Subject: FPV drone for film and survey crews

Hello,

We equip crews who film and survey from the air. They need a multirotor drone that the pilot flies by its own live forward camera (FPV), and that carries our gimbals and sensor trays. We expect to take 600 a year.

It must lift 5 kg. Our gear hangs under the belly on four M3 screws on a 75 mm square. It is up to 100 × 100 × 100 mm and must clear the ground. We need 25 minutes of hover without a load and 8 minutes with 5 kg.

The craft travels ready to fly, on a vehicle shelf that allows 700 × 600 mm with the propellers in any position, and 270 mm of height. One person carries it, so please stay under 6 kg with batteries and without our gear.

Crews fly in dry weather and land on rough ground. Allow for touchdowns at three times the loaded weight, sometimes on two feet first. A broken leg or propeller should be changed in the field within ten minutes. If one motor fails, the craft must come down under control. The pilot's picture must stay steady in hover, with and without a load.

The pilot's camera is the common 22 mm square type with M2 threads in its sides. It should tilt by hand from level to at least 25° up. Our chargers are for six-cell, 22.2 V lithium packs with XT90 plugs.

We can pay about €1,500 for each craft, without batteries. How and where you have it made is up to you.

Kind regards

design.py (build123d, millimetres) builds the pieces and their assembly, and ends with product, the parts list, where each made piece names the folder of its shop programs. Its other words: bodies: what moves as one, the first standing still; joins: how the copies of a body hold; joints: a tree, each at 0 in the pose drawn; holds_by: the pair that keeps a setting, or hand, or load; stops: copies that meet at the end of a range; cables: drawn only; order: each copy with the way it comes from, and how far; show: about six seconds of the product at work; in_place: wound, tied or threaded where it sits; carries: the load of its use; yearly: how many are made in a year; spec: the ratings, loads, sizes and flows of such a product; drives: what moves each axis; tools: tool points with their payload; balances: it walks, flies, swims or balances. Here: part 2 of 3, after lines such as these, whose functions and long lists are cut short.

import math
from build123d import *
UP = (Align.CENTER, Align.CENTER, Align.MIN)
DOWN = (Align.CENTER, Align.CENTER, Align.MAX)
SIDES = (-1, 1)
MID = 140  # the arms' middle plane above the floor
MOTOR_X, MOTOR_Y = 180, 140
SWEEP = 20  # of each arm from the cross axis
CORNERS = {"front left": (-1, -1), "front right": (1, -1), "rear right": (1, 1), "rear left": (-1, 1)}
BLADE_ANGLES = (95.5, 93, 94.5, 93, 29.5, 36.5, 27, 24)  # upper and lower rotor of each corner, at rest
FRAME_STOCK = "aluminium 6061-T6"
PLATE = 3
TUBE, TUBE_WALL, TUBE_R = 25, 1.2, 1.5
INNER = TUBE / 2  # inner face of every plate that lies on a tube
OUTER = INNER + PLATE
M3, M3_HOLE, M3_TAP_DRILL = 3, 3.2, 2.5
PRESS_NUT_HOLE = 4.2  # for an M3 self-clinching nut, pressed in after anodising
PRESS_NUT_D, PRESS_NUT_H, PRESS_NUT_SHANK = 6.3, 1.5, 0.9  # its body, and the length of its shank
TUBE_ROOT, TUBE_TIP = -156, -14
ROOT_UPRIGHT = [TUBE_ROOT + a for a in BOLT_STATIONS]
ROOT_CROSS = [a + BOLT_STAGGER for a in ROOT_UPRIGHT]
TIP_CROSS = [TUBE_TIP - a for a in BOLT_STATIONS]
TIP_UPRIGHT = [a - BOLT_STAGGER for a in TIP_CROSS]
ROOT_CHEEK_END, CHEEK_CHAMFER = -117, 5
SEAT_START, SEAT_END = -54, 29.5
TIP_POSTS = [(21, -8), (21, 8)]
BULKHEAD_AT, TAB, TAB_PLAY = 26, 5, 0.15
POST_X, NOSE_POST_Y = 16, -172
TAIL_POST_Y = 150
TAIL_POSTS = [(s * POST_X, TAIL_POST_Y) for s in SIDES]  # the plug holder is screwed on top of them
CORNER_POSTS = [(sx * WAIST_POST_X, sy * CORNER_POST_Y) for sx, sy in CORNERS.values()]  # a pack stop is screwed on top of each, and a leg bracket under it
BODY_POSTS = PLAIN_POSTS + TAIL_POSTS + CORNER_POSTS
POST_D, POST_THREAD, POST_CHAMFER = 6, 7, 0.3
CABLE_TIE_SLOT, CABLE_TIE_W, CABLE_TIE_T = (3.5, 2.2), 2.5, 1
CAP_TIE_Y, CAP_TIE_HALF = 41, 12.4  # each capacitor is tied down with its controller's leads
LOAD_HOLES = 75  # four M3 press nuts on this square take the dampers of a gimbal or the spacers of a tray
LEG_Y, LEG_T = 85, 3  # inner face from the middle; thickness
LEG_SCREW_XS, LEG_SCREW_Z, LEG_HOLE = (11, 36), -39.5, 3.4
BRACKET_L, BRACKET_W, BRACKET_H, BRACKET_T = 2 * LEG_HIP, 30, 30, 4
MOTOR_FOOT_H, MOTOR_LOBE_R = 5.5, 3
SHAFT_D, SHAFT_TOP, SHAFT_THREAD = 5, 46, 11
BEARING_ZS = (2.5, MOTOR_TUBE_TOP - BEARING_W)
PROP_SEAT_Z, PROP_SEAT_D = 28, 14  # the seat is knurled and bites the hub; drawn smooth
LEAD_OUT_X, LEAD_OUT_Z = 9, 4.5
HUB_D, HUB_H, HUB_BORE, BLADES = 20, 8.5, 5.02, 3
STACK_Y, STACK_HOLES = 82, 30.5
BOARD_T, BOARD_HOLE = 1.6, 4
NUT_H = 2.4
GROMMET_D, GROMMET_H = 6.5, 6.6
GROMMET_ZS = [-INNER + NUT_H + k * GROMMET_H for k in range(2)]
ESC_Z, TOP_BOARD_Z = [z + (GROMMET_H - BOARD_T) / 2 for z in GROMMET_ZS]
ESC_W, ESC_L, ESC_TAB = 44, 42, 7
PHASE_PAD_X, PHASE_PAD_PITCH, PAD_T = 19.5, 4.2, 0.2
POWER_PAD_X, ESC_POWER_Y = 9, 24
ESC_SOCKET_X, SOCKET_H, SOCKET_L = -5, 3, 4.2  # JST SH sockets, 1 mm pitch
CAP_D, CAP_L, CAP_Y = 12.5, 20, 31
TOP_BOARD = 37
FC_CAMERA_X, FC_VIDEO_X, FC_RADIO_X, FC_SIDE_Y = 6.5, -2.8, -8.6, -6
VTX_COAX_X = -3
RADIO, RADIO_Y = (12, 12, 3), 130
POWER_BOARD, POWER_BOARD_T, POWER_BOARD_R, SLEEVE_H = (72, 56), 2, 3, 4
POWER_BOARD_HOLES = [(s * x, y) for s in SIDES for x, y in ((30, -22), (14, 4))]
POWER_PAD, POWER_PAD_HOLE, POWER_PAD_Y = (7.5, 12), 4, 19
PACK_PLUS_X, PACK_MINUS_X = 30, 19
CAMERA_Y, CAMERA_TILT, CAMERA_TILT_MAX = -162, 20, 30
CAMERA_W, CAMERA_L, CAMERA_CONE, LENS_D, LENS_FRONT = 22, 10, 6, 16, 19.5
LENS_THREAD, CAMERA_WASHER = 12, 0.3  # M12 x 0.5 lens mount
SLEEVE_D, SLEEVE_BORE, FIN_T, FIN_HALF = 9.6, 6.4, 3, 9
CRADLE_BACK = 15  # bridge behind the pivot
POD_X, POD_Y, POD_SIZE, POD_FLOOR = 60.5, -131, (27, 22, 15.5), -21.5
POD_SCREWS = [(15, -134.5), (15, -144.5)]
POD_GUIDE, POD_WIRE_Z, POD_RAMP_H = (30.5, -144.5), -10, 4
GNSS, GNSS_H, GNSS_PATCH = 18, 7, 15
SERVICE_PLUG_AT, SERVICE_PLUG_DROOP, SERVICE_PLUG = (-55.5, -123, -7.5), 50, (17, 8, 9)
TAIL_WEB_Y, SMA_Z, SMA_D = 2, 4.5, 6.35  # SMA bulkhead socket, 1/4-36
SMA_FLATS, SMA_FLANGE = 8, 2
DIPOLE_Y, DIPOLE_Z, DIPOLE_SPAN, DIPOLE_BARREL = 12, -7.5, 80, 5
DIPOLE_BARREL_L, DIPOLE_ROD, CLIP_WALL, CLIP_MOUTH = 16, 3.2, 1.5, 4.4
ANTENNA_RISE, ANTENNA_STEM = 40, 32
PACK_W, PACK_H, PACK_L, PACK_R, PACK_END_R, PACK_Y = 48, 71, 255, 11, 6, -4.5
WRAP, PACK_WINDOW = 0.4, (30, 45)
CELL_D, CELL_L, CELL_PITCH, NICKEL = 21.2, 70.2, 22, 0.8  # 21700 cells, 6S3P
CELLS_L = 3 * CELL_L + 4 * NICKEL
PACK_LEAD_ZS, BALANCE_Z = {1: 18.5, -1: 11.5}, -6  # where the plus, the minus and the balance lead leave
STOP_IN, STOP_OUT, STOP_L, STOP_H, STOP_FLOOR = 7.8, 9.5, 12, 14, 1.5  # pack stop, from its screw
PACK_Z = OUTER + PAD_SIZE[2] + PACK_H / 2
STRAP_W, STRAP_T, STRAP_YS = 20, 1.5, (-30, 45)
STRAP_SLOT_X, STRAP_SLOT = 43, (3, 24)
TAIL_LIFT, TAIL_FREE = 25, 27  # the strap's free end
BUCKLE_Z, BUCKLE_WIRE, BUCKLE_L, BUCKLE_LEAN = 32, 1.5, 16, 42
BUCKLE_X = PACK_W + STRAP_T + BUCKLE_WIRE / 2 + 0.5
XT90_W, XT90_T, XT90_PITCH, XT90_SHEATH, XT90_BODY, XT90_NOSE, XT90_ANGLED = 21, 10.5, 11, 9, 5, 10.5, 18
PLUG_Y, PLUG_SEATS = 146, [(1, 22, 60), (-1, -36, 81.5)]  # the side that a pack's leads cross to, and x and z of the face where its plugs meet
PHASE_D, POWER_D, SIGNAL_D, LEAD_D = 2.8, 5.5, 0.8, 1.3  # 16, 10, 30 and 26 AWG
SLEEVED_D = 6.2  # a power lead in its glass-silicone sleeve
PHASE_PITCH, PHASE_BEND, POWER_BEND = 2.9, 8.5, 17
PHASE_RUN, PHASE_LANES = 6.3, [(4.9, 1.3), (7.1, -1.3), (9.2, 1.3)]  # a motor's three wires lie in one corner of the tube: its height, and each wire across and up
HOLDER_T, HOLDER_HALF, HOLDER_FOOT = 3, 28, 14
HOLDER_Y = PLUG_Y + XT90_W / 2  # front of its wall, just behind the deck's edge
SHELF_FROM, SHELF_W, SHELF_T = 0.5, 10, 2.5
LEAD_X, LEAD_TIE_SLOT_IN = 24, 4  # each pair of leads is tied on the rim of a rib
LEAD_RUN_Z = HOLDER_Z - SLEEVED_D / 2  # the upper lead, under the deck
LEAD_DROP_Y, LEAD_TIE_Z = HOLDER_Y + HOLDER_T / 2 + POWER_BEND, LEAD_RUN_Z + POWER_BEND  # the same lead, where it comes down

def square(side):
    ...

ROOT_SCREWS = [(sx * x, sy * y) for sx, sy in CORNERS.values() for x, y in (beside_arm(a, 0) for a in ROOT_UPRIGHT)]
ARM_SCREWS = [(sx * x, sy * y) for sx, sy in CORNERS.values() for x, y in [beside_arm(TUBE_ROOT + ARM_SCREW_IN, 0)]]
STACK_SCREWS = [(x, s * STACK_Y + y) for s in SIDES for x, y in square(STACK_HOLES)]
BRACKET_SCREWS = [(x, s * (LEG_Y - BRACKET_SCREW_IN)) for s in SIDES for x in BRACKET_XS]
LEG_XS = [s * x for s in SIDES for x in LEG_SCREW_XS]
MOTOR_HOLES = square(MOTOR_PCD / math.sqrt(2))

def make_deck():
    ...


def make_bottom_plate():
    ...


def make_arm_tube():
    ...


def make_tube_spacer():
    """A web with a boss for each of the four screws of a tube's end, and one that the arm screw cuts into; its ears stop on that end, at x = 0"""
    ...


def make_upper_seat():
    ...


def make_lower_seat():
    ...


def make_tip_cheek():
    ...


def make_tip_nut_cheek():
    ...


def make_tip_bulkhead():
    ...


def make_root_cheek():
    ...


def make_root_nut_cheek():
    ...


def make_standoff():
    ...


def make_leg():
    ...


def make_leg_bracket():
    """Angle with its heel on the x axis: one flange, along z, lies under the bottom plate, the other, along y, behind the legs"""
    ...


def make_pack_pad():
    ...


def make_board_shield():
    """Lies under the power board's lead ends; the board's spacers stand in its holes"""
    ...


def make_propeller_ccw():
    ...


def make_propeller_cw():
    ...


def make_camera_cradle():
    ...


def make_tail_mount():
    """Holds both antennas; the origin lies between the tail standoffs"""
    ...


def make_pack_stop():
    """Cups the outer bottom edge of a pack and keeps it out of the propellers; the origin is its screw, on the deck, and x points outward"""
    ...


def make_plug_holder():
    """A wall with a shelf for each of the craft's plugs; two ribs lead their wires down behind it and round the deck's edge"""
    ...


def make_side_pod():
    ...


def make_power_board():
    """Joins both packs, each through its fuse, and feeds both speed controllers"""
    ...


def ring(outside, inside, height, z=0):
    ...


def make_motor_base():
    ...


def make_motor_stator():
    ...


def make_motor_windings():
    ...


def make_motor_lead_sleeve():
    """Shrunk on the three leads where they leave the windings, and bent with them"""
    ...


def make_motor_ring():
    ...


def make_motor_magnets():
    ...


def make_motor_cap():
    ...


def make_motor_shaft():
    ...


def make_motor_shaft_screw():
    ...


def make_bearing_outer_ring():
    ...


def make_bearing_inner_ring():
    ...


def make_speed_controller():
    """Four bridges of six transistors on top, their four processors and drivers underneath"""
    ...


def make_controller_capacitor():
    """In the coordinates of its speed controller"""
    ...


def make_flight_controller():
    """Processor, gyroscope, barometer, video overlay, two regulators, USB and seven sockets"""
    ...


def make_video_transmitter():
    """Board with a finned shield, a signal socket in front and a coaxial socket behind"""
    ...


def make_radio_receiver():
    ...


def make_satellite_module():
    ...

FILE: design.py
def make_camera_housing():
    with BuildPart() as camera:
        with BuildSketch(Plane.XZ):
            RectangleRounded(CAMERA_W, CAMERA_W, 3.5)
        extrude(amount=CAMERA_L / 2, both=True)
        with BuildSketch(Plane.XZ.offset(CAMERA_L / 2)):
            RectangleRounded(CAMERA_W, CAMERA_W, 3.5)
        with BuildSketch(Plane.XZ.offset(CAMERA_L / 2 + CAMERA_CONE)):
            RectangleRounded(LENS_D + 1, LENS_D + 1, LENS_D / 2)
        loft()
        with Locations(*[(s * (CAMERA_W / 2 - 2), 0, 0) for s in SIDES]):
            Cylinder(1, 4, rotation=(0, 90, 0), mode=Mode.SUBTRACT)  # M2 side threads; they are brass inserts
        with BuildSketch(Plane.XZ):
            Circle(LENS_THREAD / 2)
        extrude(amount=LENS_FRONT, mode=Mode.SUBTRACT)
    return camera.part


def make_camera_lens():
    shoulder = CAMERA_L / 2 + CAMERA_CONE
    with BuildPart() as lens:
        with BuildSketch():
            with BuildLine():
                Polyline((0, -LENS_FRONT), (0, -1), (LENS_THREAD / 2, -1), (LENS_THREAD / 2, -shoulder), (LENS_D / 2, -shoulder), (LENS_D / 2, 0.6 - LENS_FRONT), (LENS_D / 2 - 0.6, -LENS_FRONT),
                         (LENS_D / 2 - 1.4, -LENS_FRONT), (5, 1.2 - LENS_FRONT))
                TangentArc((0, -LENS_FRONT), (5, 1.2 - LENS_FRONT), tangent=(1, 0))  # front glass
            make_face()
        revolve(axis=Axis.Y)
    return lens.part


def make_antenna_socket():
    """SMA bulkhead socket; its flange lies under z = 0"""
    with BuildPart() as socket:
        with BuildSketch():
            RegularPolygon(SMA_FLATS / 2, 6, major_radius=False)
        extrude(amount=-SMA_FLANGE)
        Cylinder(SMA_D / 2, 11, align=UP)
        Cylinder(1.8, 7, align=DOWN)
    return socket.part


def make_antenna_nut():
    with BuildPart() as nut:
        with BuildSketch():
            RegularPolygon(SMA_FLATS / 2, 6, major_radius=False)
            Circle(SMA_D / 2, mode=Mode.SUBTRACT)
        extrude(amount=2)
    return nut.part


def make_video_antenna():
    """SMA plug, semi-rigid stem and radome"""
    with BuildPart() as antenna:
        with BuildLine(Plane.YZ) as stem:
            bend = JernArc((0, 9), (0, 1), 20, -ANTENNA_RISE)
            PolarLine(bend @ 1, ANTENNA_STEM, 90 - ANTENNA_RISE)
        with BuildSketch(Plane.XY.offset(9)):
            Circle(2)
        sweep(path=stem.wire())
        with BuildSketch():
            RegularPolygon(SMA_FLATS / 2, 6, major_radius=False)
        extrude(amount=9)
        Cylinder(SMA_D / 2, 6, align=UP, mode=Mode.SUBTRACT)
        with Locations(Plane(stem.wire() @ 1, z_dir=stem.wire() % 1)):
            Cylinder(8.5, 16, align=UP)
        fillet([e for e in antenna.edges().filter_by(GeomType.CIRCLE) if abs(e.radius - 8.5) < 0.01], 3)
    return antenna.part


def make_radio_antenna():
    with BuildPart() as dipole:
        Cylinder(DIPOLE_BARREL / 2, DIPOLE_BARREL_L, rotation=(0, 90, 0))
        Cylinder(DIPOLE_ROD / 2, DIPOLE_SPAN, rotation=(0, 90, 0))
    return dipole.part


def make_service_plug():
    """Three-pole JST SM socket; the wires enter at the origin and the mouth faces +x."""
    length, width, height = SERVICE_PLUG
    with BuildPart() as plug:
        with Locations((length / 4, 0, 0)):
            Box(length / 2, width - 1.5, height - 2)
        with Locations((length * 0.7, 0, 0)):
            Box(length * 0.6, width, height)
        with Locations((length - 4, 0, 0)):
            Box(8, width - 1.6, height - 1.6, mode=Mode.SUBTRACT)
        with Locations((length - 4, -width / 2 - 0.6, 0)):  # catch
            Box(8, 1.2, 2.4)
    return plug.part


# ======== Packs, straps and plugs (bought)

def pack_body(inset):
    with BuildPart() as body:
        with BuildSketch(Plane.XZ):
            RectangleRounded(PACK_W - 2 * inset, PACK_H - 2 * inset, PACK_R - inset)
        extrude(amount=PACK_L / 2 - inset, both=True)
        fillet([e for face in body.faces().filter_by(Axis.Y) for e in face.edges()], PACK_END_R - inset)
    return body.part


def make_pack_wrap():
    outside, inside = pack_body(0), pack_body(WRAP)
    with BuildPart() as wrap:
        add(outside)
        add(inside, mode=Mode.SUBTRACT)
        with BuildSketch(Plane.XZ) as oval:  # the shrunk sleeve leaves an oval open at each end
            Ellipse(PACK_WINDOW[0] / 2, PACK_WINDOW[1] * 0.66)
            Rectangle(PACK_W, PACK_WINDOW[1], mode=Mode.INTERSECT)
            fillet(oval.vertices().filter_by(lambda v: abs(v.Y) > 1 and abs(v.X) > 1), 9)
        extrude(amount=PACK_L, both=True, mode=Mode.SUBTRACT)
    return wrap.part


def make_pack_liner():
    outside = pack_body(WRAP)
    with BuildPart() as liner:
        add(outside)
        with BuildSketch(Plane.XZ):
            RectangleRounded(CELL_PITCH + CELL_D, 2 * CELL_PITCH + CELL_D, CELL_D / 2)
        extrude(amount=CELLS_L / 2, both=True, mode=Mode.SUBTRACT)
        with BuildSketch(Plane.XZ):  # ways for the leads
            with Locations(*[(0, z) for z in (*PACK_LEAD_ZS.values(), BALANCE_Z)]):
                Circle(POWER_D / 2 + 0.2)
        extrude(amount=-PACK_L / 2, mode=Mode.SUBTRACT)
    return liner.part


def make_pack_cells():
    """Two columns of three groups, each of three cells in parallel, spot welded to nickel strips; a bridge in front puts the columns in series"""
    step, strip_w, strip_h = CELL_L + NICKEL, 14, 2 * CELL_PITCH + 8
    with BuildPart() as cells:
        with Locations(*[(s * CELL_PITCH / 2, j * step, k * CELL_PITCH) for s in SIDES for j in (-1, 0, 1) for k in (-1, 0, 1)]):
            Cylinder(CELL_D / 2, CELL_L, rotation=(90, 0, 0))
        with Locations(*[(s * CELL_PITCH / 2, (j + 0.5) * step) for s in SIDES for j in (-1, 0, 1)]):
            Box(strip_w, NICKEL, strip_h)
        with Locations((0, -1.5 * step)):
            Box(CELL_PITCH + strip_w, NICKEL, strip_h)
    return cells.part


def make_balance_plug():
    with BuildPart() as plug:  # seven-pole JST XH
        Box(17.3, 4.1, 7.5, align=DOWN)
        with Locations((0, 0, -0.5)):
            Box(19.8, 5.7, 1)
    return plug.part


def make_strap():
    """Round both packs and through two slots of the deck."""
    top, lean = PACK_Z + PACK_H / 2, math.radians(BUCKLE_LEAN)
    right = [(STRAP_SLOT_X, INNER), (STRAP_SLOT_X, OUTER), (PACK_W, OUTER + 9), (PACK_W, top)]
    with BuildSketch() as inside:
        Polygon(*right, *[(-x, z) for x, z in reversed(right)], align=None)
        fillet(inside.vertices().group_by(Axis.Y)[-1], PACK_R)
        fillet(inside.vertices().group_by(Axis.Y)[2], 8)
    with BuildPart() as strap:
        with BuildSketch(Plane.XZ):
            add(inside.sketch)
            offset(amount=STRAP_T)
            with Locations((BUCKLE_X, BUCKLE_Z)):  # sewn eye for the buckle
                Circle(BUCKLE_WIRE / 2 + STRAP_T)
                Circle(BUCKLE_WIRE / 2, mode=Mode.SUBTRACT)
            with Locations((BUCKLE_X + BUCKLE_L * math.sin(lean), BUCKLE_Z + BUCKLE_L * math.cos(lean))):  # the webbing turns round the buckle's outer bar
                Circle(BUCKLE_WIRE / 2 + STRAP_T)
                Rectangle(BUCKLE_L, STRAP_T, rotation=-BUCKLE_LEAN / 2, align=(Align.MAX, Align.CENTER))
                Circle(BUCKLE_WIRE / 2, mode=Mode.SUBTRACT)
            add(inside.sketch, mode=Mode.SUBTRACT)
        extrude(amount=STRAP_W / 2, both=True)
    return strap.part


def make_strap_tail():
    """The hook tape that is laid back on the loop."""
    x, z = -PACK_W - 1.5 * STRAP_T, PACK_Z + PACK_H / 2 - PACK_R
    with BuildPart() as tail:
        with BuildLine(Plane.XZ) as path:
            Line((x, BUCKLE_Z), (x, z))
            corner = JernArc((x, z), (0, 1), PACK_R + 1.5 * STRAP_T, TAIL_LIFT - 90)
            PolarLine(corner @ 1, TAIL_FREE, TAIL_LIFT)
        with BuildSketch(Plane.XY.offset(BUCKLE_Z)):
            with Locations((x, 0)):
                Rectangle(STRAP_T, STRAP_W)
        sweep(path=path.wire())
    return tail.part


def make_strap_buckle():
    """A wire frame; the bar in the strap's eye lies on the y axis."""
    with BuildPart() as buckle:
        with BuildSketch(Plane.YZ, mode=Mode.PRIVATE) as frame:
            with Locations((0, BUCKLE_L / 2)):
                RectangleRounded(STRAP_W + 2.5 * BUCKLE_WIRE, BUCKLE_L, BUCKLE_WIRE)
        path = frame.sketch.wire()
        with BuildSketch(Plane(path @ 0, z_dir=path % 0)):
            Circle(BUCKLE_WIRE / 2)
        sweep(path=path)
    return buckle.part


def xt90_section(inset):
    """The keyed outline of an XT90 plug: chamfered at the minus pole."""
    with BuildSketch() as outline:
        Rectangle(XT90_W - 2 * inset, XT90_T - 2 * inset)
        chamfer(outline.vertices().group_by(Axis.X)[0], 2.4 - inset / 2)
    return outline.sketch


def xt90_block(inset, start, length):
    section = xt90_section(inset)
    with BuildPart() as block:
        with BuildSketch(Plane.YZ.offset(start)):
            add(section)
        extrude(amount=length)
    return block.part


def make_pack_plug():
    """The plugs meet at x = 0; the pack's leads come from +x."""
    with BuildPart() as plug:
        add([xt90_block(0, 0, XT90_BODY), xt90_block(1, -XT90_NOSE, XT90_NOSE)])
    return plug.part


def make_pack_plug_sheath():
    with BuildPart() as sheath:
        add(xt90_block(0.2, XT90_BODY, XT90_SHEATH))
        with BuildSketch(Plane.YZ.offset(XT90_BODY)):
            with Locations(*[(s * XT90_PITCH / 2, 0) for s in SIDES]):
                Circle(POWER_D / 2 + 0.2)
        extrude(amount=XT90_SHEATH, mode=Mode.SUBTRACT)
    return sheath.part


def make_craft_plug():
    with BuildPart() as plug:  # its leads leave at a right angle, toward +y
        add(xt90_block(0, -XT90_ANGLED, XT90_ANGLED))
        add(xt90_block(1, -XT90_NOSE, XT90_NOSE), mode=Mode.SUBTRACT)
    return plug.part


# ======== Fasteners (bought)

def cap_screw(d, length, head, key):
    """ISO 4762"""
    with BuildPart() as screw:
        Cylinder(head / 2, d, align=UP)
        chamfer(screw.edges().group_by(Axis.Z)[-1], d / 10)
        Cylinder(d / 2, length, align=DOWN)
        with BuildSketch(Plane.XY.offset(d)):
            RegularPolygon(key / 2, 6, major_radius=False)
        extrude(amount=-0.55 * d, mode=Mode.SUBTRACT)
    return screw.part


def button_screw(length):
    """ISO 7380 M3"""
    with BuildPart() as screw:
        with BuildSketch(Plane.XZ):
            with BuildLine():
                Polyline((1.2, 1.65), (0, 1.65), (0, -length), (M3 / 2, -length), (M3 / 2, 0), (2.85, 0), (2.85, 0.25))
                RadiusArc((2.85, 0.25), (1.2, 1.65), -3.4)
            make_face()
        revolve(axis=Axis.Z)
        with BuildSketch(Plane.XY.offset(1.65)):
            RegularPolygon(1, 6, major_radius=False)
        extrude(amount=-1.1, mode=Mode.SUBTRACT)
    return screw.part


def make_arm_screw():
    """Pan head screw for plastics, 2.9 x 13"""
    with BuildPart() as screw:
        Cylinder(5.5 / 2, 2.4, align=UP)
        fillet(screw.edges().group_by(Axis.Z)[-1], 1)
        Cylinder(2.9 / 2, 13, align=DOWN)
        chamfer(screw.edges().group_by(Axis.Z)[0], 1.1)
        with Locations((0, 0, 2.4)), PolarLocations(0, 2, angular_range=180):  # cross recess
            Box(3, 0.7, 1.4, align=DOWN, mode=Mode.SUBTRACT)
    return screw.part


def hex_nut(d, flats, height, collar=0, flange=0):
    with BuildPart() as nut:
        with BuildSketch():
            RegularPolygon(flats / 2, 6, major_radius=False)
        extrude(amount=height)
        if collar:  # holds the nylon ring
            Cylinder(flats / 2 - 0.15, height + collar, align=UP)
            fillet(nut.edges().group_by(Axis.Z)[-1], 0.5)
        if flange:
            with BuildSketch(Plane.XZ):
                Polygon((0, 0), (flange / 2, 0), (flange / 2, 1), (flats / 2 - 0.2, 1.9), (0, 1.9), align=None)
            revolve(axis=Axis.Z)
        Cylinder(d / 2, height + collar, align=UP, mode=Mode.SUBTRACT)
    return nut.part


def make_press_nut():
    with BuildPart() as nut:
        Cylinder(PRESS_NUT_D / 2, PRESS_NUT_H, align=UP)
        Cylinder(PRESS_NUT_HOLE / 2, PRESS_NUT_SHANK, align=DOWN)
        chamfer(nut.edges().group_by(Axis.Z)[0], 0.2)
        Cylinder(M3 / 2, 2 * PRESS_NUT_H, mode=Mode.SUBTRACT)
    return nut.part


def cable_tie(right, head_z):
    """Drawn closed, with its tail cut off; right is half of the loop's inside, from the bottom up"""
    with BuildSketch() as inside:
        Polygon(*right, *[(-x, z) for x, z in reversed(right)], align=None)
    with BuildPart() as tie:
        with BuildSketch(Plane.XZ):
            add(inside.sketch)
            offset(amount=CABLE_TIE_T)
            add(inside.sketch, mode=Mode.SUBTRACT)
        extrude(amount=CABLE_TIE_W / 2, both=True)
        with Locations((right[0][0], 0, head_z)):
            Box(3.6, 4.7, 5, align=(Align.MIN, Align.CENTER, Align.CENTER))
    return tie.part


def make_lead_tie():
    """Through a rib of the plug holder and round a pair of leads; z runs outward from the rib's rim."""
    return cable_tie([(SLEEVED_D / 2, -LEAD_TIE_SLOT_IN), (SLEEVED_D / 2, 2 * SLEEVED_D + 0.1)], SLEEVED_D)


def make_plug_tie():
    """Round a plug, its shelf and the holder's wall."""
    half = (XT90_W + HOLDER_T) / 2
    return cable_tie([(half, -XT90_T / 2 - SHELF_T), (half, XT90_T / 2)], -SHELF_T)


def make_capacitor_tie():
    x, top = CAP_TIE_HALF - CABLE_TIE_T / 2, CAP_D - INNER
    return cable_tie([(x, -OUTER), (x, top - 1.5), (POWER_PAD_X + 1, top)], top - CAP_D / 2)


def make_grommet():
    with BuildPart() as grommet:
        add(ring(GROMMET_D, M3, GROMMET_H))
        add(ring(GROMMET_D, BOARD_HOLE, BOARD_T, (GROMMET_H - BOARD_T) / 2), mode=Mode.SUBTRACT)
    return grommet.part


# ======== Where the copies stand

CENTRE = Pos(0, 0, MID)
OVER = Rot(180, 0, 0)  # turns a piece over about x
ON_EDGE = Rot(90, 0, 0)  # stands a plate up: its y becomes z, its thickness goes to -y
ARMS = [CENTRE * Pos(sx * MOTOR_X, sy * MOTOR_Y) * Rot(0, 0, sy * (90 - sx * (90 - SWEEP))) for sx, sy in CORNERS.values()]
HANDS = [sx * sy for sx, sy in CORNERS.values()]  # 1 where an arm's own y points to the nose or tail
HEAD_SIDES = [arm * (OVER if hand > 0 else Rot(0, 0, 0)) * ON_EDGE for arm, hand in zip(ARMS, HANDS)]  # z points to the cross screws' heads
NUT_SIDES = [side * OVER for side in HEAD_SIDES]
MOTORS = [arm * way * Pos(0, 0, OUTER) for arm in ARMS for way in (Rot(0, 0, 0), OVER)]
ROTORS = [f"{corner} {level}" for corner in CORNERS for level in ("upper", "lower")]
SPINS = [-hand * level for hand in HANDS for level in (1, -1)]  # 1: anticlockwise, seen from above
PROPELLERS = [Pos((motor * Pos(0, 0, PROP_SEAT_Z + HUB_H / 2)).position) * Rot(0, 0, angle) for motor, angle in zip(MOTORS, BLADE_ANGLES)]
ENDS = [CENTRE, CENTRE * Rot(0, 0, 180)]  # the front, and the same turned to the rear
ESCS = [end * Pos(0, -STACK_Y, ESC_Z) for end in ENDS]
CAMERA = CENTRE * Pos(0, CAMERA_Y) * Rot(-CAMERA_TILT, 0, 0)
TAIL = CENTRE * Pos(0, TAIL_POST_Y)
SMA = TAIL * Pos(0, TAIL_WEB_Y - FIN_T / 2, SMA_Z) * Rot(-90, 0, 0)
SERVICE = CENTRE * Pos(SERVICE_PLUG_AT) * Rot(0, 180 - SERVICE_PLUG_DROOP, 0)
PACKS = [CENTRE * Pos(s * PACK_W / 2, PACK_Y, PACK_Z) for s in SIDES]
PLUGS = [CENTRE * Pos(x, PLUG_Y, z) * Rot(0, 90 + 90 * s, 0) for s, x, z in PLUG_SEATS]  # of the left pack and of the right one
BALANCE_PLUGS = [pack * Pos(0, PACK_L / 2 + 11, BALANCE_Z - 15) for pack in PACKS]
STRAPS = [CENTRE * Pos(0, y) for y in STRAP_YS]
POSTS = [*[arm * Pos(a, n) for arm in ARMS for a, n in TIP_POSTS], *[CENTRE * Pos(x, y) for x, y in BODY_POSTS]]
BARE_TOPS, BARE_BOTTOMS = POSTS[:-len(TAIL_POSTS + CORNER_POSTS)], POSTS[:-len(CORNER_POSTS)]  # their screws hold nothing but the plate
POWER_BOARD_Z = -INNER + SLEEVE_H


def level(points, z, way=Rot(0, 0, 0)):
    return [CENTRE * Pos(x, y, z) * way for x, y in points]


def each(places, shape):
    return [place * shape for place in places]


if __name__ == "__main__":
    press_nut, lock_nut = make_press_nut(), hex_nut(M3, 5.5, NUT_H, collar=1.6)
    screw_8, screw_10, screw_12, screw_35 = (button_screw(length) for length in (8, 10, 12, 35))
    cap_screw_35 = cap_screw(M3, 35, 5.5, 2.5)
    assembly = Compound(children=[
        CENTRE * Pos(0, 0, -OUTER) * make_bottom_plate(),  # Bottom plate-1
        CENTRE * Pos(0, 0, INNER) * make_deck(),  # Deck-1
        *each(ARMS, make_arm_tube()),  # Arm tube
        *each([arm * end for arm in ARMS for end in (Pos(TUBE_ROOT, 0), Pos(TUBE_TIP, 0) * Rot(0, 0, 180) * ON_EDGE)], make_tube_spacer()),  # Tube spacer
        *each([arm * Pos(0, 0, INNER) for arm in ARMS], make_upper_seat()),  # Upper seat
        *each([arm * Pos(0, 0, -OUTER) for arm in ARMS], make_lower_seat()),  # Lower seat
        *each([side * Pos(0, 0, INNER) for side in HEAD_SIDES], make_tip_cheek()),  # Tip cheek
        *each([side * Pos(0, 0, INNER) for side in NUT_SIDES], make_tip_nut_cheek()),  # Tip nut cheek
        *each([arm * Plane.YZ.offset(BULKHEAD_AT - PLATE / 2).location for arm in ARMS], make_tip_bulkhead()),  # Tip bulkhead
        *each([side * Pos(0, 0, INNER) for side in HEAD_SIDES], make_root_cheek()),  # Root cheek
        *each([side * Pos(0, 0, INNER) for side in NUT_SIDES], make_root_nut_cheek()),  # Root nut cheek
        *each([side * Pos(a, 0, OUTER) for side in HEAD_SIDES for a in TIP_CROSS + ROOT_CROSS], screw_35),  # Cross screw
        *each([side * Pos(a, 0, OUTER) for side in NUT_SIDES for a in TIP_CROSS + ROOT_CROSS], press_nut),  # Cheek nut
        *each([arm * Pos(a, 0, OUTER) for arm in ARMS for a in TIP_UPRIGHT], cap_screw_35),  # Seat screw
        *each([arm * OVER * Pos(a, 0, OUTER) for arm in ARMS for a in TIP_UPRIGHT], press_nut),  # Seat nut
        *each(level(ROOT_SCREWS[1::2], OUTER), cap_screw_35),  # Outer root screw
        *each(level(ROOT_SCREWS[::2], OUTER), screw_35),  # Inner root screw
        *each(level(ARM_SCREWS, -OUTER, OVER), make_arm_screw()),  # Arm screw
        *each(level(ROOT_SCREWS, -OUTER, OVER) + level(BRACKET_SCREWS + POD_SCREWS + square(LOAD_HOLES), -INNER), press_nut),  # Plate nut
        *each([post * Pos(0, 0, -INNER) for post in POSTS], make_standoff()),  # Standoff
        *each([post * Pos(0, 0, OUTER) for post in BARE_TOPS], screw_8),  # Top screw
        *each([post * OVER * Pos(0, 0, OUTER) for post in BARE_BOTTOMS], screw_8),  # Bottom screw
        *each([end * Pos(0, -LEG_Y, -OUTER) * Rot(-90, 0, 0) for end in ENDS], make_leg_bracket()),  # Leg bracket
        *each(level(BRACKET_SCREWS, -OUTER - BRACKET_T, OVER), screw_10),  # Bracket screw
        *each(level(CORNER_POSTS, -OUTER - BRACKET_T, OVER), screw_12),  # Bracket toe screw
        *each([end * way * ON_EDGE for end in ENDS for way in (Pos(0, -LEG_Y), Pos(0, -LEG_Y - LEG_T) * Rot(0, 0, 180))], make_leg()),  # Leg
        *each([end * Pos(x, -LEG_Y - LEG_T, LEG_SCREW_Z) * ON_EDGE for end in ENDS for x in LEG_XS], screw_12),  # Leg screw
        *each([end * Pos(x, BRACKET_T - LEG_Y, LEG_SCREW_Z) * ON_EDGE * OVER for end in ENDS for x in LEG_XS], lock_nut),  # Leg nut
        *each(MOTORS, make_motor_base()),  # Motor base
        *each(MOTORS, make_motor_stator()),  # Motor stator
        *each(MOTORS, make_motor_windings()),  # Motor windings
        *each(MOTORS, make_motor_lead_sleeve()),  # Motor lead sleeve
        *each([motor * Pos(0, 0, z) for motor in MOTORS for z in BEARING_ZS], make_bearing_outer_ring()),  # Bearing outer ring
        *each([motor * Pos(0, 0, z) for motor in MOTORS for z in BEARING_ZS], make_bearing_inner_ring()),  # Bearing inner ring
        *each(MOTORS, make_motor_shaft()),  # Motor shaft
        *each(MOTORS, make_motor_shaft_screw()),  # Motor shaft screw
        *each(MOTORS, make_motor_cap()),  # Motor cap

        *each(MOTORS, make_motor_ring()),  # Motor ring
        *each(MOTORS, make_motor_magnets()),  # Motor magnets
        *each([motor * Pos(x, y, -PLATE) * OVER for motor in MOTORS for x, y in MOTOR_HOLES], button_screw(6)),  # Motor screw
        *each([at for at, spin in zip(PROPELLERS, SPINS) if spin > 0], make_propeller_ccw()),  # Propeller CCW
        *each([at for at, spin in zip(PROPELLERS, SPINS) if spin < 0], make_propeller_cw()),  # Propeller CW
        *each([motor * Pos(0, 0, PROP_SEAT_Z + HUB_H) for motor in MOTORS], hex_nut(SHAFT_D, 8, 5, collar=2, flange=11.8)),  # Propeller nut
        *each(level(STACK_SCREWS, -OUTER, OVER), button_screw(25)),  # Stack screw
        *each(level(STACK_SCREWS, -INNER), hex_nut(M3, 5.5, NUT_H)),  # Stack nut
        *each([at for z in GROMMET_ZS for at in level(STACK_SCREWS, z)], make_grommet()),  # Grommet
        *each(level(STACK_SCREWS, GROMMET_ZS[1] + GROMMET_H), lock_nut),  # Stack lock nut
        *each(ESCS, make_speed_controller()),  # Speed controller
        *each(ESCS, make_controller_capacitor()),  # Controller capacitor
        CENTRE * Pos(0, -STACK_Y, TOP_BOARD_Z) * make_flight_controller(),  # Flight controller-1
        CENTRE * Pos(0, STACK_Y, TOP_BOARD_Z) * make_video_transmitter(),  # Video transmitter-1
        CENTRE * Pos(0, 0, -INNER) * make_board_shield(),  # Board shield-1
        CENTRE * Pos(0, 0, POWER_BOARD_Z) * make_power_board(),  # Power board-1
        *each(level(POWER_BOARD_HOLES, -OUTER, OVER), button_screw(14)),  # Board screw
        *each(level(POWER_BOARD_HOLES, -INNER), ring(6, M3_HOLE, SLEEVE_H)),  # Board spacer
        *each(level(POWER_BOARD_HOLES, POWER_BOARD_Z + POWER_BOARD_T), lock_nut),  # Board nut
        CENTRE * Pos(FC_RADIO_X, RADIO_Y, -INNER) * make_radio_receiver(),  # Radio receiver-1
        CENTRE * Pos(0, CAMERA_Y) * make_camera_cradle(),  # Camera cradle-1
        CAMERA * make_camera_housing(),  # Camera housing-1
        CAMERA * make_camera_lens(),  # Camera lens-1
        *each([CAMERA * Rot(0, s * 90, 0) * Pos(0, 0, CAMERA_W / 2 + FIN_T) for s in SIDES], ring(5, 2.2, CAMERA_WASHER)),  # Camera washer
        *each([CAMERA * Rot(0, s * 90, 0) * Pos(0, 0, CAMERA_W / 2 + FIN_T + CAMERA_WASHER) for s in SIDES], cap_screw(2, 6, 3.8, 1.5)),  # Camera screw
        CENTRE * make_side_pod(),  # Side pod-1
        *each(level(POD_SCREWS, -OUTER - PLATE, OVER), screw_8),  # Pod screw
        CENTRE * Pos(POD_X, POD_Y, POD_FLOOR + POD_SIZE[2] - GNSS_H + 1) * make_satellite_module(),  # Satellite module-1
        SERVICE * make_service_plug(),  # Service plug-1
        TAIL * make_tail_mount(),  # Tail mount-1
        SMA * make_antenna_socket(),  # Antenna socket-1
        SMA * Pos(0, 0, FIN_T) * make_antenna_nut(),  # Antenna nut-1
        SMA * Pos(0, 0, FIN_T + 2.5) * Rot(0, 0, 180) * make_video_antenna(),  # Video antenna-1
        TAIL * Pos(0, DIPOLE_Y, DIPOLE_Z) * make_radio_antenna(),  # Radio antenna-1
        *each(level([(s * PACK_W / 2, 0) for s in SIDES], OUTER), make_pack_pad()),  # Pack pad
        *each([CENTRE * Pos(x, y, OUTER) * Rot(0, 0, 0 if x > 0 else 180) for x, y in CORNER_POSTS], make_pack_stop()),  # Pack stop
        *each(level(CORNER_POSTS, OUTER + STOP_FLOOR), screw_10),  # Stop screw
        CENTRE * make_plug_holder(),  # Plug holder-1
        *each(level(TAIL_POSTS, OUTER + PLATE), screw_12),  # Holder screw
        *each([CENTRE * Pos(s * LEAD_X, LEAD_DROP_Y - SLEEVED_D / 2, LEAD_TIE_Z) * Rot(-90, 0, 90 + 90 * s) for s in SIDES], make_lead_tie()),  # Lead tie
        *each([CENTRE * Pos(x + s * (SHELF_FROM + SHELF_W / 2), PLUG_Y + HOLDER_T / 2, z) * Rot(0, 0, 90) for s, x, z in PLUG_SEATS], make_plug_tie()),  # Plug tie
        *each([end * Pos(0, -CAP_TIE_Y) for end in ENDS], make_capacitor_tie()),  # Capacitor tie
        *each(PACKS, make_pack_wrap()),  # Pack wrap
        *each(PACKS, make_pack_liner()),  # Pack liner
        *each(PACKS, make_pack_cells()),  # Pack cells
        *each(BALANCE_PLUGS, make_balance_plug()),  # Balance plug
        *each(PLUGS, make_pack_plug()),  # Pack plug
        *each(PLUGS, make_pack_plug_sheath()),  # Pack plug sheath
        *each(PLUGS, make_craft_plug()),  # Craft plug
        *each(STRAPS, make_strap()),  # Strap
        *each(STRAPS, make_strap_tail()),  # Strap tail
        *each([strap * Pos(BUCKLE_X, 0, BUCKLE_Z) * Rot(0, BUCKLE_LEAN, 0) for strap in STRAPS], make_strap_buckle()),  # Strap buckle
    ])


# ======== Wiring

def way(place, point, direction, body="frame"):
    """One point of a cable and its heading there, given in the coordinates of place."""
    at = (place * Pos(point)).position
    heading = ((place * Pos(Vector(point) + Vector(direction))).position - at).normalized()
    return [body, [round(v, 2) for v in at], [round(v, 3) for v in heading]]


def wire(d, colour, *through):
    return {"d": d, "finish": f"{colour} rubber", "through": list(through)}


PX, NX, PY, NY, PZ, NZ = (1, 0, 0), (-1, 0, 0), (0, 1, 0), (0, -1, 0), (0, 0, 1), (0, 0, -1)
RED, BLACK, WHITE, BLUE, YELLOW, VIOLET = "#d23a24", "black", "white", "#2b3a9c", "#e8d020", "#9a90dc"
ESC_PAD_Z = ESC_Z + BOARD_T + PAD_T
ESC_SOCKET_Z, SOCKET_Z = [z + BOARD_T + SOCKET_H / 2 for z in (ESC_Z, TOP_BOARD_Z)]
POWER_PAD_Z = POWER_BOARD_Z + POWER_BOARD_T + POWER_D / 2
STACK_OUT, STACK_IN = STACK_Y + TOP_BOARD / 2, STACK_Y - TOP_BOARD / 2


def phase_wires():
    """Out of the motor's base, round through the seat, then down the tube on either side of the screws to the controller's pads."""
    wires, out_z, pad_z = [], OUTER + LEAD_OUT_Z, ESC_PAD_Z + PHASE_D / 2
    for arm, hand, (sx, sy) in zip(ARMS, HANDS, CORNERS.values()):
        inward = (-sx * math.cos(math.radians(SWEEP)), -sy * math.sin(math.radians(SWEEP)), 0)
        for up in (1, -1):
            for k, (across, lift) in enumerate(PHASE_LANES):
                first, lane, pad_y = up * (k - 1) * PHASE_PITCH, up * across, STACK_Y + hand * up * (k + 0.5) * PHASE_PAD_PITCH
                wires.append(wire(PHASE_D, BLACK, way(arm, (LEAD_OUT_X, first, up * out_z), PX), way(arm, (LEAD_OUT_X + PHASE_BEND, first, up * (out_z - PHASE_BEND)), (0, 0, -up)),
                                  way(arm, (LEAD_OUT_X, first, up * (out_z - 2 * PHASE_BEND)), NX), *[way(arm, (a, lane, up * PHASE_RUN + lift), NX) for a in (TUBE_TIP, SEAT_START)],
                                  *[way(arm, (a, lane, lift - PHASE_RUN), NX) for a in (ROOT_CHEEK_END + 5, ROOT_UPRIGHT[0] + 2)],
                                  way(CENTRE, (sx * PHASE_PAD_X, sy * pad_y, pad_z), inward)))
    return wires


def power_wires():
    """Pack to plug; plug, in sleeves, down the holder and under the deck to the power board; power board to both controllers."""
    wires, pitch = [], SLEEVED_D + 0.1
    for (side, plug_x, plug_z), pack, plug in zip(PLUG_SEATS, PACKS, PLUGS):
        for pole, colour in ((1, RED), (-1, BLACK)):
            y, z = pole * XT90_PITCH / 2, PACK_LEAD_ZS[pole]
            reach, rise = PLUG_Y + y - PACK_Y - PACK_L / 2, plug_z - PACK_Z - z
            wires.append(wire(POWER_D, colour, way(pack, (0, CELLS_L / 2, z), PY), way(pack, (0, PACK_L / 2 + reach - POWER_BEND, z), PY),
                              way(pack, (side * POWER_BEND, PACK_L / 2 + reach, z + rise * 27 / abs(plug_x - pack.position.X)), (side, 0, rise / 23)),
                              way(plug, (XT90_BODY + XT90_SHEATH, y, 0), NX), way(plug, (XT90_BODY, y, 0), NX)))
            outer = pole < 0  # the minus lead leaves on top and takes the outside of both bends
            x0, z0 = plug_x + side * (XT90_ANGLED - POWER_D / 2 - 0.5), plug_z + (outer - 0.5) * POWER_D
            drop_y, run_z, pad_x = LEAD_DROP_Y + outer * pitch, LEAD_RUN_Z - outer * pitch, PACK_PLUS_X if pole > 0 else PACK_MINUS_X
            inward, fall = side * LEAD_X - x0, z0 - LEAD_TIE_Z
            sleeved = [way(CENTRE, (side * LEAD_X, drop_y, LEAD_TIE_Z), NZ), way(CENTRE, (side * LEAD_X, LEAD_DROP_Y - POWER_BEND, run_z), NY),
                       way(CENTRE, (side * LEAD_X, TAIL_POST_Y - SLEEVE_D, run_z), NY),
                       *[way(CENTRE, (side * (LEAD_X - 0.7), STACK_Y + s * ESC_L / 2, run_z), NY) for s in (1, -0.5)],
                       way(CENTRE, (side * pad_x, STRAP_YS[1], (run_z + POWER_PAD_Z) / 2), (0, -1, (POWER_PAD_Z - run_z) / 30))]
            wires.append(wire(POWER_D, colour, way(CENTRE, (x0, HOLDER_Y, z0), PY), way(CENTRE, (x0 + 0.4 * inward, drop_y + fall / 4 - 10, z0 - 0.3 * fall), (inward / 32, 16 / fall, -1)), *sleeved,
                              way(CENTRE, (side * pad_x, POWER_PAD_Y + 4, POWER_PAD_Z), NY), way(CENTRE, (side * pad_x, POWER_PAD_Y, POWER_PAD_Z), NY)))
            wires.append(wire(SLEEVED_D, BLACK, *sleeved))
        wires.append(wire(3, WHITE, way(pack, (0, CELLS_L / 2, BALANCE_Z), PY), way(pack, (0, PACK_L / 2, BALANCE_Z), PY), way(pack, (0, PACK_L / 2 + 11, BALANCE_Z - 11), NZ),
                          way(pack, (0, PACK_L / 2 + 11, BALANCE_Z - 15), NZ)))
    for end in ENDS:
        for pole, colour in ((1, RED), (-1, BLACK)):
            wires.append(wire(POWER_D, colour, way(end, (pole * POWER_PAD_X, -POWER_PAD_Y, POWER_PAD_Z), NY), way(end, (pole * POWER_PAD_X, ESC_POWER_Y - STACK_Y, ESC_PAD_Z + POWER_D / 2), NY)))
    return wires


def harness(colours, d, pitch, across, *through):
    """Wires side by side; each point is (position, heading), and across the way in which they are spaced."""
    shifts = [Vector(across) * pitch * (k - (len(colours) - 1) / 2) for k in range(len(colours))]
    return [wire(d, colour, *[way(CENTRE, Vector(at) + shift, heading) for at, heading in through]) for colour, shift in zip(colours, shifts)]


def signal_wires():
    esc_out, high, eight, four = STACK_Y + ESC_L / 2, 8.5, [RED, BLACK, *[WHITE] * 6], [RED, BLACK, YELLOW, WHITE]
    fx, rx, side_y, radio_z = ESC_SOCKET_X, -ESC_SOCKET_X, FC_SIDE_Y - STACK_Y, RADIO[2] / 2 - INNER
    front, rear = (SOCKET_Z - ESC_SOCKET_Z) / 2, (high - ESC_SOCKET_Z) / 2
    wires = harness(eight, SIGNAL_D, 1, PX, ((fx, -esc_out, ESC_SOCKET_Z), NY), ((fx, -esc_out - front, ESC_SOCKET_Z + front), PZ), ((fx, -esc_out, SOCKET_Z), PY), ((fx, -STACK_OUT, SOCKET_Z), PY))
    wires += harness(eight, SIGNAL_D, 1, PX, ((rx, esc_out, ESC_SOCKET_Z), PY), ((rx, esc_out + rear, ESC_SOCKET_Z + rear), PZ), ((rx, esc_out, high), NY), ((rx, STACK_IN, high), NY),
                     ((rx, 0, SOCKET_Z + 2), NY), ((rx, -STACK_IN, SOCKET_Z), NY))
    wires += harness(four, SIGNAL_D, 1, PX, ((FC_VIDEO_X, STACK_IN, SOCKET_Z), NY), ((FC_VIDEO_X, 0, SOCKET_Z + 2), NY), ((FC_VIDEO_X, -STACK_IN, SOCKET_Z), NY))
    wires += harness(four, SIGNAL_D, 1, PX, ((FC_RADIO_X, RADIO_Y - RADIO[1] / 2, radio_z), NY), ((FC_RADIO_X, 113, -1), PZ), ((FC_RADIO_X, esc_out, high), NY), ((FC_RADIO_X, STACK_IN, high), NY),
                     ((FC_RADIO_X, 0, SOCKET_Z + 2), NY), ((FC_RADIO_X, -STACK_IN, SOCKET_Z), NY))
    for k, colour in enumerate((RED, BLACK, YELLOW), -1):
        wires.append(wire(SIGNAL_D, colour, way(CAMERA, (k, CAMERA_L / 2, 2), PY, "camera"), way(CENTRE, (k + 1, CAMERA_Y + CRADLE_BACK, -1), PY),
                          way(CENTRE, (FC_CAMERA_X + k, -124, -3), PY), way(CENTRE, (FC_CAMERA_X + k, -STACK_OUT, SOCKET_Z), PY)))
    for k, colour in enumerate((BLUE, WHITE, BLACK, RED)):
        s = (k - 1.5) * (LEAD_D + 0.1)
        wires.append(wire(LEAD_D, colour, way(CENTRE, (TOP_BOARD / 2, side_y - s, SOCKET_Z), PX), way(CENTRE, (25.2 - s, side_y - 7, SOCKET_Z + 1), NY), way(CENTRE, (23 - s, -104, SOCKET_Z), (-0.3, -1, 0)),
                          way(CENTRE, (16 - s, -134, -5), (0, -1, -0.2)), way(CENTRE, (24, POD_GUIDE[1] - s + 1, -9.5), (1, -0.25, -0.5)), way(CENTRE, (POD_GUIDE[0], POD_GUIDE[1] - s, -13.6), (1, 0, -0.25)),
                          way(CENTRE, (POD_X - GNSS / 2, POD_Y - 5 - s, POD_WIRE_Z), PX)))
    for k, colour in enumerate((RED, VIOLET, BLUE), -1):
        s = k * (LEAD_D + 0.4)
        wires.append(wire(LEAD_D + 0.3, colour, way(CENTRE, (-TOP_BOARD / 2, side_y + s, SOCKET_Z), NX), way(CENTRE, (-25.5 - s, side_y - 7, SOCKET_Z + 1), NY),
                          way(CENTRE, (-21.5 - s, -110, 5 + s), (0, -1, 0.1)), way(CENTRE, (-33, -120.5 + s, 5.5 + s), (-1, -0.2, -0.2)), way(SERVICE, (0, 0, -1.3 * s), PX)))
    wires.append(wire(1.8, "copper", way(CENTRE, (VTX_COAX_X, STACK_OUT, SOCKET_Z), PY), way(SMA, (0, 0, -7), PZ)))
    wires.append(wire(1.2, BLACK, way(CENTRE, (FC_RADIO_X + 3, RADIO_Y + RADIO[1] / 2, radio_z), PY), way(TAIL, (0, -1, DIPOLE_Z), PY), way(TAIL, (0, DIPOLE_Y - DIPOLE_BARREL / 2, DIPOLE_Z), PY)))
    return wires


# ======== Product

def share(name, index, count=1):
    """The names of the index-th run of count copies."""
    return [f"{name}-{index * count + k + 1}" for k in range(count)]


def first(name, count):
    return share(name, 0, count)


def heading(place, direction=PZ):
    return way(place, (0, 0, 0), direction)[2]


def put(copies, direction=None, travel=30):
    return {"put": copies, "from": list(direction), "travel": travel} if direction else {"put": copies}


def propeller_name(m):
    return f"Propeller {'CCW' if SPINS[m] > 0 else 'CW'}-{SPINS[:m + 1].count(SPINS[m])}"


def motor_fixed(m):
    return [*[f"Motor {part}-{m + 1}" for part in ("base", "stator", "windings", "lead sleeve")], *share("Bearing outer ring", m, 2)]


def motor_turning(m):
    return [*[f"Motor {part}-{m + 1}" for part in ("shaft", "shaft screw", "cap", "ring", "magnets")], *share("Bearing inner ring", m, 2)]


def pack_parts(p):
    return [f"Pack {part}-{p + 1}" for part in ("wrap", "liner", "cells")]


def arm_steps(i):
    """Builds one arm aside, with both its motors."""
    heads, nuts, n = heading(HEAD_SIDES[i]), heading(NUT_SIDES[i]), i + 1
    cheek_nuts, cheeks = share("Cheek nut", i, 4), []
    for name, pair in (("Tip nut cheek", cheek_nuts[:2]), ("Root nut cheek", cheek_nuts[2:])):
        cheeks.append({"group": f"{name.lower()} {n}", "steps": [put(share(name, i)), put(pair, nuts, 10)]})
    seats = []
    for m, seat, out, inward in ((2 * i, "Upper seat", PZ, NZ), (2 * i + 1, "Lower seat", NZ, PZ)):
        pressed = [put(share("Seat nut", i, 2), NZ, 10)] if out == NZ else []
        seats.append({"group": f"{ROTORS[m]} drive", "steps": [put(share(seat, i)), *pressed, put(motor_fixed(m) + motor_turning(m), out), put(share("Motor screw", m, 4), inward, 15)]})
    return [*cheeks, *seats, {"group": f"arm {n}", "steps": [
        put(share("Arm tube", i)), put([f"Tube spacer-{2 * n - 1}"], heading(ARMS[i], NX), 45), put([f"Tube spacer-{2 * n}"], heading(ARMS[i], PX), 45),
        put([f"@{cheeks[0]['group']}"], nuts), put([f"@{cheeks[1]['group']}"], nuts), put(share("Tip bulkhead", i), heads, 40),
        put(share("Tip cheek", i) + share("Root cheek", i), heads), put(share("Cross screw", i, 4), heads, 40), put([f"@{seats[1]['group']}"], NZ),
        put(share("Standoff", i, 2), PZ, 40), put(share("Bottom screw", i, 2), NZ, 35), put([f"@{seats[0]['group']}"], PZ), put(share("Top screw", i, 2), PZ, 35),
        put(share("Seat screw", i, 2), PZ, 40)]}]


def body_share(name, posts):
    return first(name, len(posts))[len(ARMS) * len(TIP_POSTS):]


def standoff_at(point):
    return body_share("Standoff", POSTS)[BODY_POSTS.index(point)]


def board_steps(name, parts, index):
    """A stack board takes its four grommets and goes on its screws."""
    return [{"group": name, "steps": [put(parts), put(share("Grommet", index, 4), PZ, 10)]}, put([f"@{name}"], PZ)]


def made(folder, material, finish):
    return {"folder": folder, "material": material, "finish": finish}


def part_of(unit, material, finish, grams, **more):
    return {"bought": unit, "material": material, "finish": finish, "grams": grams, **more}


def thread(male, d, pitch, start, end):
    return {"male": male, "d": d, "pitch": pitch, "from": list(start), "to": list(end)}


MATT_BLACK, BLACK_STEEL = "#38393b plastic", "blackened steel"
MOTOR = "brushless outrunner motor 3212, 950 KV, 6S, 60 A, shaft 5, with sleeved leads"
PACK = "lithium-ion battery pack 6S3P 22.2 V 15 Ah 135 A with balance lead"
ESC = "four-channel brushless speed controller 6S 4 x 60 A with current sensor and 1000 uF capacitor"
PROPELLER = "three-blade multirotor propeller 10 x 5, glass-filled nylon, balanced, bore 5"
FPV_CAMERA = "FPV camera 22 mm, 1/3 inch sensor, 2.1 mm lens, 5 V 0.6 W"
STRAP = "hook-and-loop battery strap 20 x 500 with buckle"
XT90 = "XT90 power plug pair with sheath, 90 A, 120 A for 10 s"
PIGTAIL = "SMA bulkhead socket with nut, on an MMCX pigtail"
FRAME_PIECES = ("Bottom plate", "Deck", "Arm tube", "Upper seat", "Lower seat", "Tip cheek", "Tip nut cheek", "Tip bulkhead", "Root cheek", "Root nut cheek")
PLATE_NUTS = first("Plate nut", len(ROOT_SCREWS + BRACKET_SCREWS + POD_SCREWS + square(LOAD_HOLES)))
LOAD_NUTS = PLATE_NUTS[-4:]

product = {
    "name": "Coaxial eight-rotor FPV multirotor",
    "yearly": 600,
    "pieces": {
        **{name: made(name.lower().replace(" ", "_"), FRAME_STOCK, "black anodised") for name in FRAME_PIECES},
        "Standoff": {**made("standoff", "aluminium 6061-T6", "black anodised"),
                     "threads": [thread(False, M3, 0.5, (0, 0, 0), (0, 0, POST_THREAD)), thread(False, M3, 0.5, (0, 0, TUBE), (0, 0, TUBE - POST_THREAD))]},
        "Tube spacer": made("tube_spacer", "PA6-GF30", MATT_BLACK),
        "Leg": made("leg", "aluminium 7075-T6", "black anodised"),
        "Leg bracket": made("leg_bracket", "aluminium 6061-T6", "black anodised"),
        "Camera cradle": made("camera_cradle", "PA12", "#242426 plastic"),
        "Tail mount": made("tail_mount", "PA12", "#242426 plastic"),
        "Plug holder": made("plug_holder", "PA12", "#242426 plastic"),
        "Pack stop": made("pack_stop", "PA12", "#242426 plastic"),
        "Side pod": made("side_pod", "PA12", "#3c3d44 plastic"),
        "Pack pad": made("pack_pad", "rubber EPDM", "black rubber"),
        "Power board": made("power_board", "FR4", "black plastic"),
        "Board shield": made("board_shield", "PC V0", "black plastic"),
        "Propeller CCW": part_of(f"{PROPELLER}, anticlockwise", "PA6-GF30", MATT_BLACK, 17),
        "Propeller CW": part_of(f"{PROPELLER}, clockwise", "PA6-GF30", MATT_BLACK, 17),
        "Motor base": part_of(MOTOR, "aluminium 7075", "aluminium", 6, threads=[thread(False, M3, 0.5, (x, y, 0), (x, y, MOTOR_FOOT_H)) for x, y in MOTOR_HOLES]),
        "Motor stator": part_of(MOTOR, "silicon steel", "#3d5a48 paint", 28),
        "Motor windings": part_of(MOTOR, "copper", "copper", 17),
        "Motor lead sleeve": part_of(MOTOR, "polyolefin", "black rubber", 0.1),
        "Bearing outer ring": part_of(MOTOR, "bearing steel", "steel", 1.3),
        "Bearing inner ring": part_of(MOTOR, "bearing steel", "steel", 0.6),
        "Motor shaft": part_of(MOTOR, "titanium", "steel", 3.7, threads=[thread(True, SHAFT_D, 0.8, (0, 0, SHAFT_TOP - SHAFT_THREAD), (0, 0, SHAFT_TOP))]),
        "Motor shaft screw": part_of(MOTOR, "steel", "steel", 0.8),
        "Motor cap": part_of(MOTOR, "aluminium 7075", "aluminium", 4.2),
        "Motor ring": part_of(MOTOR, "steel", "#1c1c1e paint", 13.2),
        "Motor magnets": part_of(MOTOR, "neodymium N52H", "nickel", 12.3),
        "Propeller nut": part_of("flange lock nut M5 with nylon insert, DIN 6926", "steel", "zinc steel", 2.2, threads=[thread(False, SHAFT_D, 0.8, (0, 0, 0), (0, 0, 5))]),
        "Speed controller": part_of(ESC, "FR4 and copper", "#202226 plastic", 19),
        "Controller capacitor": part_of(ESC, "aluminium", "#1a2450 plastic", 4),
        "Flight controller": part_of("flight controller 30.5 mm, eight outputs, gyroscope, 5 V 3 A and 9 V 2 A regulators", "FR4", "#1d2a3c plastic", 9),
        "Video transmitter": part_of("video transmitter 5.8 GHz, 7 to 26 V, 4 W", "FR4 and aluminium", "#55585c paint", 12),
        "Radio receiver": part_of("radio control receiver 5 V 0.5 W", "FR4", "black plastic", 1),
        "Satellite module": part_of("satellite positioning module 18 mm, 5 V 0.2 W", "ceramic and FR4", "#e6e2dc plastic", 6),
        "Camera housing": part_of(FPV_CAMERA, "ABS", "#e01820 plastic", 7, threads=[
            *[thread(False, 2, 0.4, (s * CAMERA_W / 2, 0, 0), (s * (CAMERA_W / 2 - 4), 0, 0)) for s in SIDES], thread(False, LENS_THREAD, 0.5, (0, -CAMERA_L / 2 - CAMERA_CONE, 0), (0, 0, 0))]),
        "Camera lens": part_of(FPV_CAMERA, "glass and aluminium", "#121218 plastic", 5, threads=[thread(True, LENS_THREAD, 0.5, (0, -CAMERA_L / 2 - CAMERA_CONE, 0), (0, -1, 0))]),
        "Antenna socket": part_of(PIGTAIL, "brass", "gold", 3, threads=[thread(True, SMA_D, 0.706, (0, 0, 0), (0, 0, 11))]),
        "Antenna nut": part_of("SMA panel nut 1/4-36", "brass", "gold", 0.4, threads=[thread(False, SMA_D, 0.706, (0, 0, 0), (0, 0, 2))]),
        "Video antenna": part_of("circular-polarised antenna 5.8 GHz, SMA", "brass and PC", "black plastic", 8, threads=[thread(False, SMA_D, 0.706, (0, 0, 0), (0, 0, 6))]),
        "Radio antenna": part_of("T dipole antenna 80 mm with coaxial lead", "copper and TPE", "black plastic", 3),
        "Service plug": part_of("JST SM cable plug, three-pole", "PA6", "#26262a plastic", 1),
        "Pack wrap": part_of(PACK, "PVC", "#14161e plastic", 32),
        "Pack liner": part_of(PACK, "EVA", "#55565c plastic", 30),
        "Pack cells": part_of(PACK, "steel", "#8a8f96 paint", 1290),
        "Balance plug": part_of("JST XH cable plug, seven-pole", "PA6", "white plastic", 1),
        "Pack plug": part_of(XT90, "PA6 and brass", "#f4e822 plastic", 7),
        "Pack plug sheath": part_of(XT90, "PA6", "#77727c plastic", 1),
        "Craft plug": part_of(XT90, "PA6 and brass", "#f4e822 plastic", 7.5),
        "Strap": part_of(STRAP, "fabric", "#18181a fabric", 8),
        "Strap tail": part_of(STRAP, "fabric", "#d8dcae fabric", 2),
        "Strap buckle": part_of(STRAP, "steel", "nickel", 1.1),
        "Grommet": part_of("anti-vibration grommet M3 for a 4 mm board hole", "silicone", "#2a78d0 rubber", 0.16),
        **{f"{use} tie": part_of("cable tie 2.5 x 160, nylon, 80 N", "PA66", "black plastic", 0.2, flexible=True) for use in ("Lead", "Capacitor")},
        "Plug tie": part_of("cable tie 2.5 x 160, nylon, 80 N, yellow", "PA66", "#f4e822 plastic", 0.2, flexible=True),
        "Board spacer": part_of("round spacer M3 x 4, bore 3.2, outside 6, nylon", "PA6", "black plastic", 0.1),
        # Screws that end in a press nut, a standoff or a motor are set with medium thread locker; the others have a lock nut or a locking patch.
        "Cross screw": {"bought": "ISO7380 M3x35", "finish": BLACK_STEEL},
        "Seat screw": {"bought": "ISO4762 M3x35", "finish": BLACK_STEEL},
        "Outer root screw": {"bought": "ISO4762 M3x35", "finish": "zinc steel"},
        "Inner root screw": {"bought": "ISO7380 M3x35", "finish": BLACK_STEEL},
        "Top screw": {"bought": "ISO7380 M3x8", "finish": "zinc steel"},
        "Bottom screw": {"bought": "ISO7380 M3x8", "finish": "zinc steel"},
        **{f"{use} screw": {"bought": f"ISO7380 M3x{length}", "finish": BLACK_STEEL}
           for use, length in (("Bracket", 10), ("Bracket toe", 12), ("Stop", 10), ("Holder", 12), ("Motor", 6), ("Pod", 8), ("Leg", 12), ("Board", 14), ("Stack", 25))},
        "Arm screw": {"bought": "TAPPING 2.9x13", "finish": BLACK_STEEL},
        "Camera washer": {"bought": "ISO7089 M2"},
        "Camera screw": part_of("socket cap screw M2 x 6 with a nylon thread lock patch, DIN 267-28", "steel", BLACK_STEEL, 0.25, threads=[thread(True, 2, 0.4, (0, 0, -6), (0, 0, 0))]),
        **{f"{use} nut": {"bought": "CLINCH M3"} for use in ("Cheek", "Seat", "Plate")},
        **{f"{use} nut": {"bought": "ISO10511 M3"} for use in ("Leg", "Stack lock", "Board")},
        "Stack nut": {"bought": "ISO4032 M3"},
    },
    "bodies": {
        "frame": ["Bottom plate-1"],
        **{rotor: [*motor_turning(m), propeller_name(m), f"Propeller nut-{m + 1}"] for m, rotor in enumerate(ROTORS)},
        "camera": ["Camera housing-1", "Camera lens-1", *first("Camera washer", 2), *first("Camera screw", 2)],
    },
    "joins": [
        *[[nut, f"{'Tip' if k < 2 else 'Root'} nut cheek-{i + 1}", "press"] for i in range(4) for k, nut in enumerate(share("Cheek nut", i, 4))],
        *[[nut, f"Lower seat-{i + 1}", "press"] for i in range(4) for nut in share("Seat nut", i, 2)],
        *[[nut, "Bottom plate-1", "press"] for nut in PLATE_NUTS],
        *[[pad, "Deck-1", "glue"] for pad in first("Pack pad", 2)],
        *[[strap, pack, "tie"] for strap in first("Strap", 2) for pack in first("Pack wrap", 2)],  # drawn tight through the buckle and closed by hook and loop
        ["Radio receiver-1", "Bottom plate-1", "glue"], ["Satellite module-1", "Side pod-1", "glue"], ["Board shield-1", "Bottom plate-1", "glue"],  # double-sided tape
        ["Radio antenna-1", "Tail mount-1", "snap"],
        *[[holder, standoff_at((s * POST_X, y)), "press"] for holder, y in (("Camera cradle-1", NOSE_POST_Y), ("Tail mount-1", TAIL_POST_Y)) for s in SIDES],
        *[[f"Plug tie-{k}", held, "tie"] for k in (1, 2) for held in (f"Craft plug-{k}", "Plug holder-1")],
    ],
    "joints": [
        *[{"name": f"{rotor} rotor", "type": "hinge", "on": "frame", "moves": rotor, "at": list(motor.position), "axis": [0, 0, spin]} for rotor, motor, spin in zip(ROTORS, MOTORS, SPINS)],
        {"name": "camera tilt", "type": "hinge", "on": "frame", "moves": "camera", "at": list(CAMERA.position), "axis": [-1, 0, 0],
         "range": [-CAMERA_TILT, CAMERA_TILT_MAX - CAMERA_TILT], "holds_by": ["Camera cradle-1", "Camera housing-1"]},
    ],
    "stops": [{"joint": "camera tilt", "at": at, "between": ["Camera housing-1", "Camera cradle-1"]} for at in (-CAMERA_TILT, CAMERA_TILT_MAX - CAMERA_TILT)],
    # Direct drive at 0.010 N m/A: 35 A rated, 60 A peak. The speed is the unloaded one, 950 rpm/V at 22.2 V; with its propeller a motor meets the 60 A limit at 13,000 rpm.
    # Any motor may take its peak to steer; all eight together are held to the packs' limit, below.
    # With the lower propellers giving 70% of the upper ones' thrust, 0.06 ohm a motor and half-full packs of 0.014 ohm together:
    #   empty hover    52 N   6,700 rpm  0.16 N m   49 A at 21.5 V
    #   with 5 kg     101 N   9,400 rpm  0.32 N m  148 A at 20.1 V
    #   all at rated  111 N   9,900 rpm  0.35 N m  178 A at 19.7 V
    #   at the limit  131 N  10,700 rpm  0.41 N m  240 A at 18.8 V: 2.5 times the empty weight and 1.3 times the loaded one (143 N on full packs)
    "drives": [{"joint": f"{rotor} rotor", "by": [f"Motor stator-{m + 1}", f"Motor magnets-{m + 1}"], "rated": 0.35, "peak": 0.6, "speed": 126500} for m, rotor in enumerate(ROTORS)],
    "tools": [{"on": "Bottom plate-1", "at": [0, 0, MID - OUTER], "payload_kg": 5}],  # a load is screwed from below to the four press nuts round this point
    "balances": True,
    # Supply rails
    #   22.2 V (25.2 V full): two 6S3P packs of 135 A in parallel, each by an XT90 pair, sleeved 10 AWG and a 125 A fuse to the power board.
    #     Two 10 AWG pairs run on to the front and the rear speed controller; their eight-wire harnesses bring 22.2 V, 0.4 A to the flight controller.
    #     Current limit: the flight controller reads each speed controller's sensor and cuts back the common throttle to hold that controller to 90 A, or 120 A for 10 s.
    #     So each pack, plug, fuse and pair of leads carries the same at most: 180 A in all for good, 240 A for 10 s. The fuses open only on a short circuit.
    #   9 V 2 A from the flight controller: video transmitter (four wires: supply, video, control).
    #   5 V 3 A from the flight controller: camera (three wires), radio receiver (four), satellite module (four), service plug (three).
    # Motors: the four front ones hang on the front controller, the four rear ones on the rear one; each has a 60 A channel and three 16 AWG phase wires in its tube, soldered to the channel's pads.
    # No brakes or encoders: each channel brakes electrically and reads the rotor's position from the idle phase. The gyroscope and barometer are on the flight controller.
    # The packs have no protection board, which could cut the motors in the air: the flight controller corrects their voltage for the current drawn, warns at 20.4 V and lands at 19.2 V;
    #   it also cuts back the current to keep the bus above 18 V.
    # Stop: no button; disarming stops all eight channels, and pulling the two pack plugs from their holder isolates the craft.
    # Failsafe: without the radio link the craft holds its height for 2 s, then flies back to where it took off and lands; without satellites it comes down level at 1 m/s. It disarms on the ground.
    "cables": phase_wires() + power_wires() + signal_wires(),
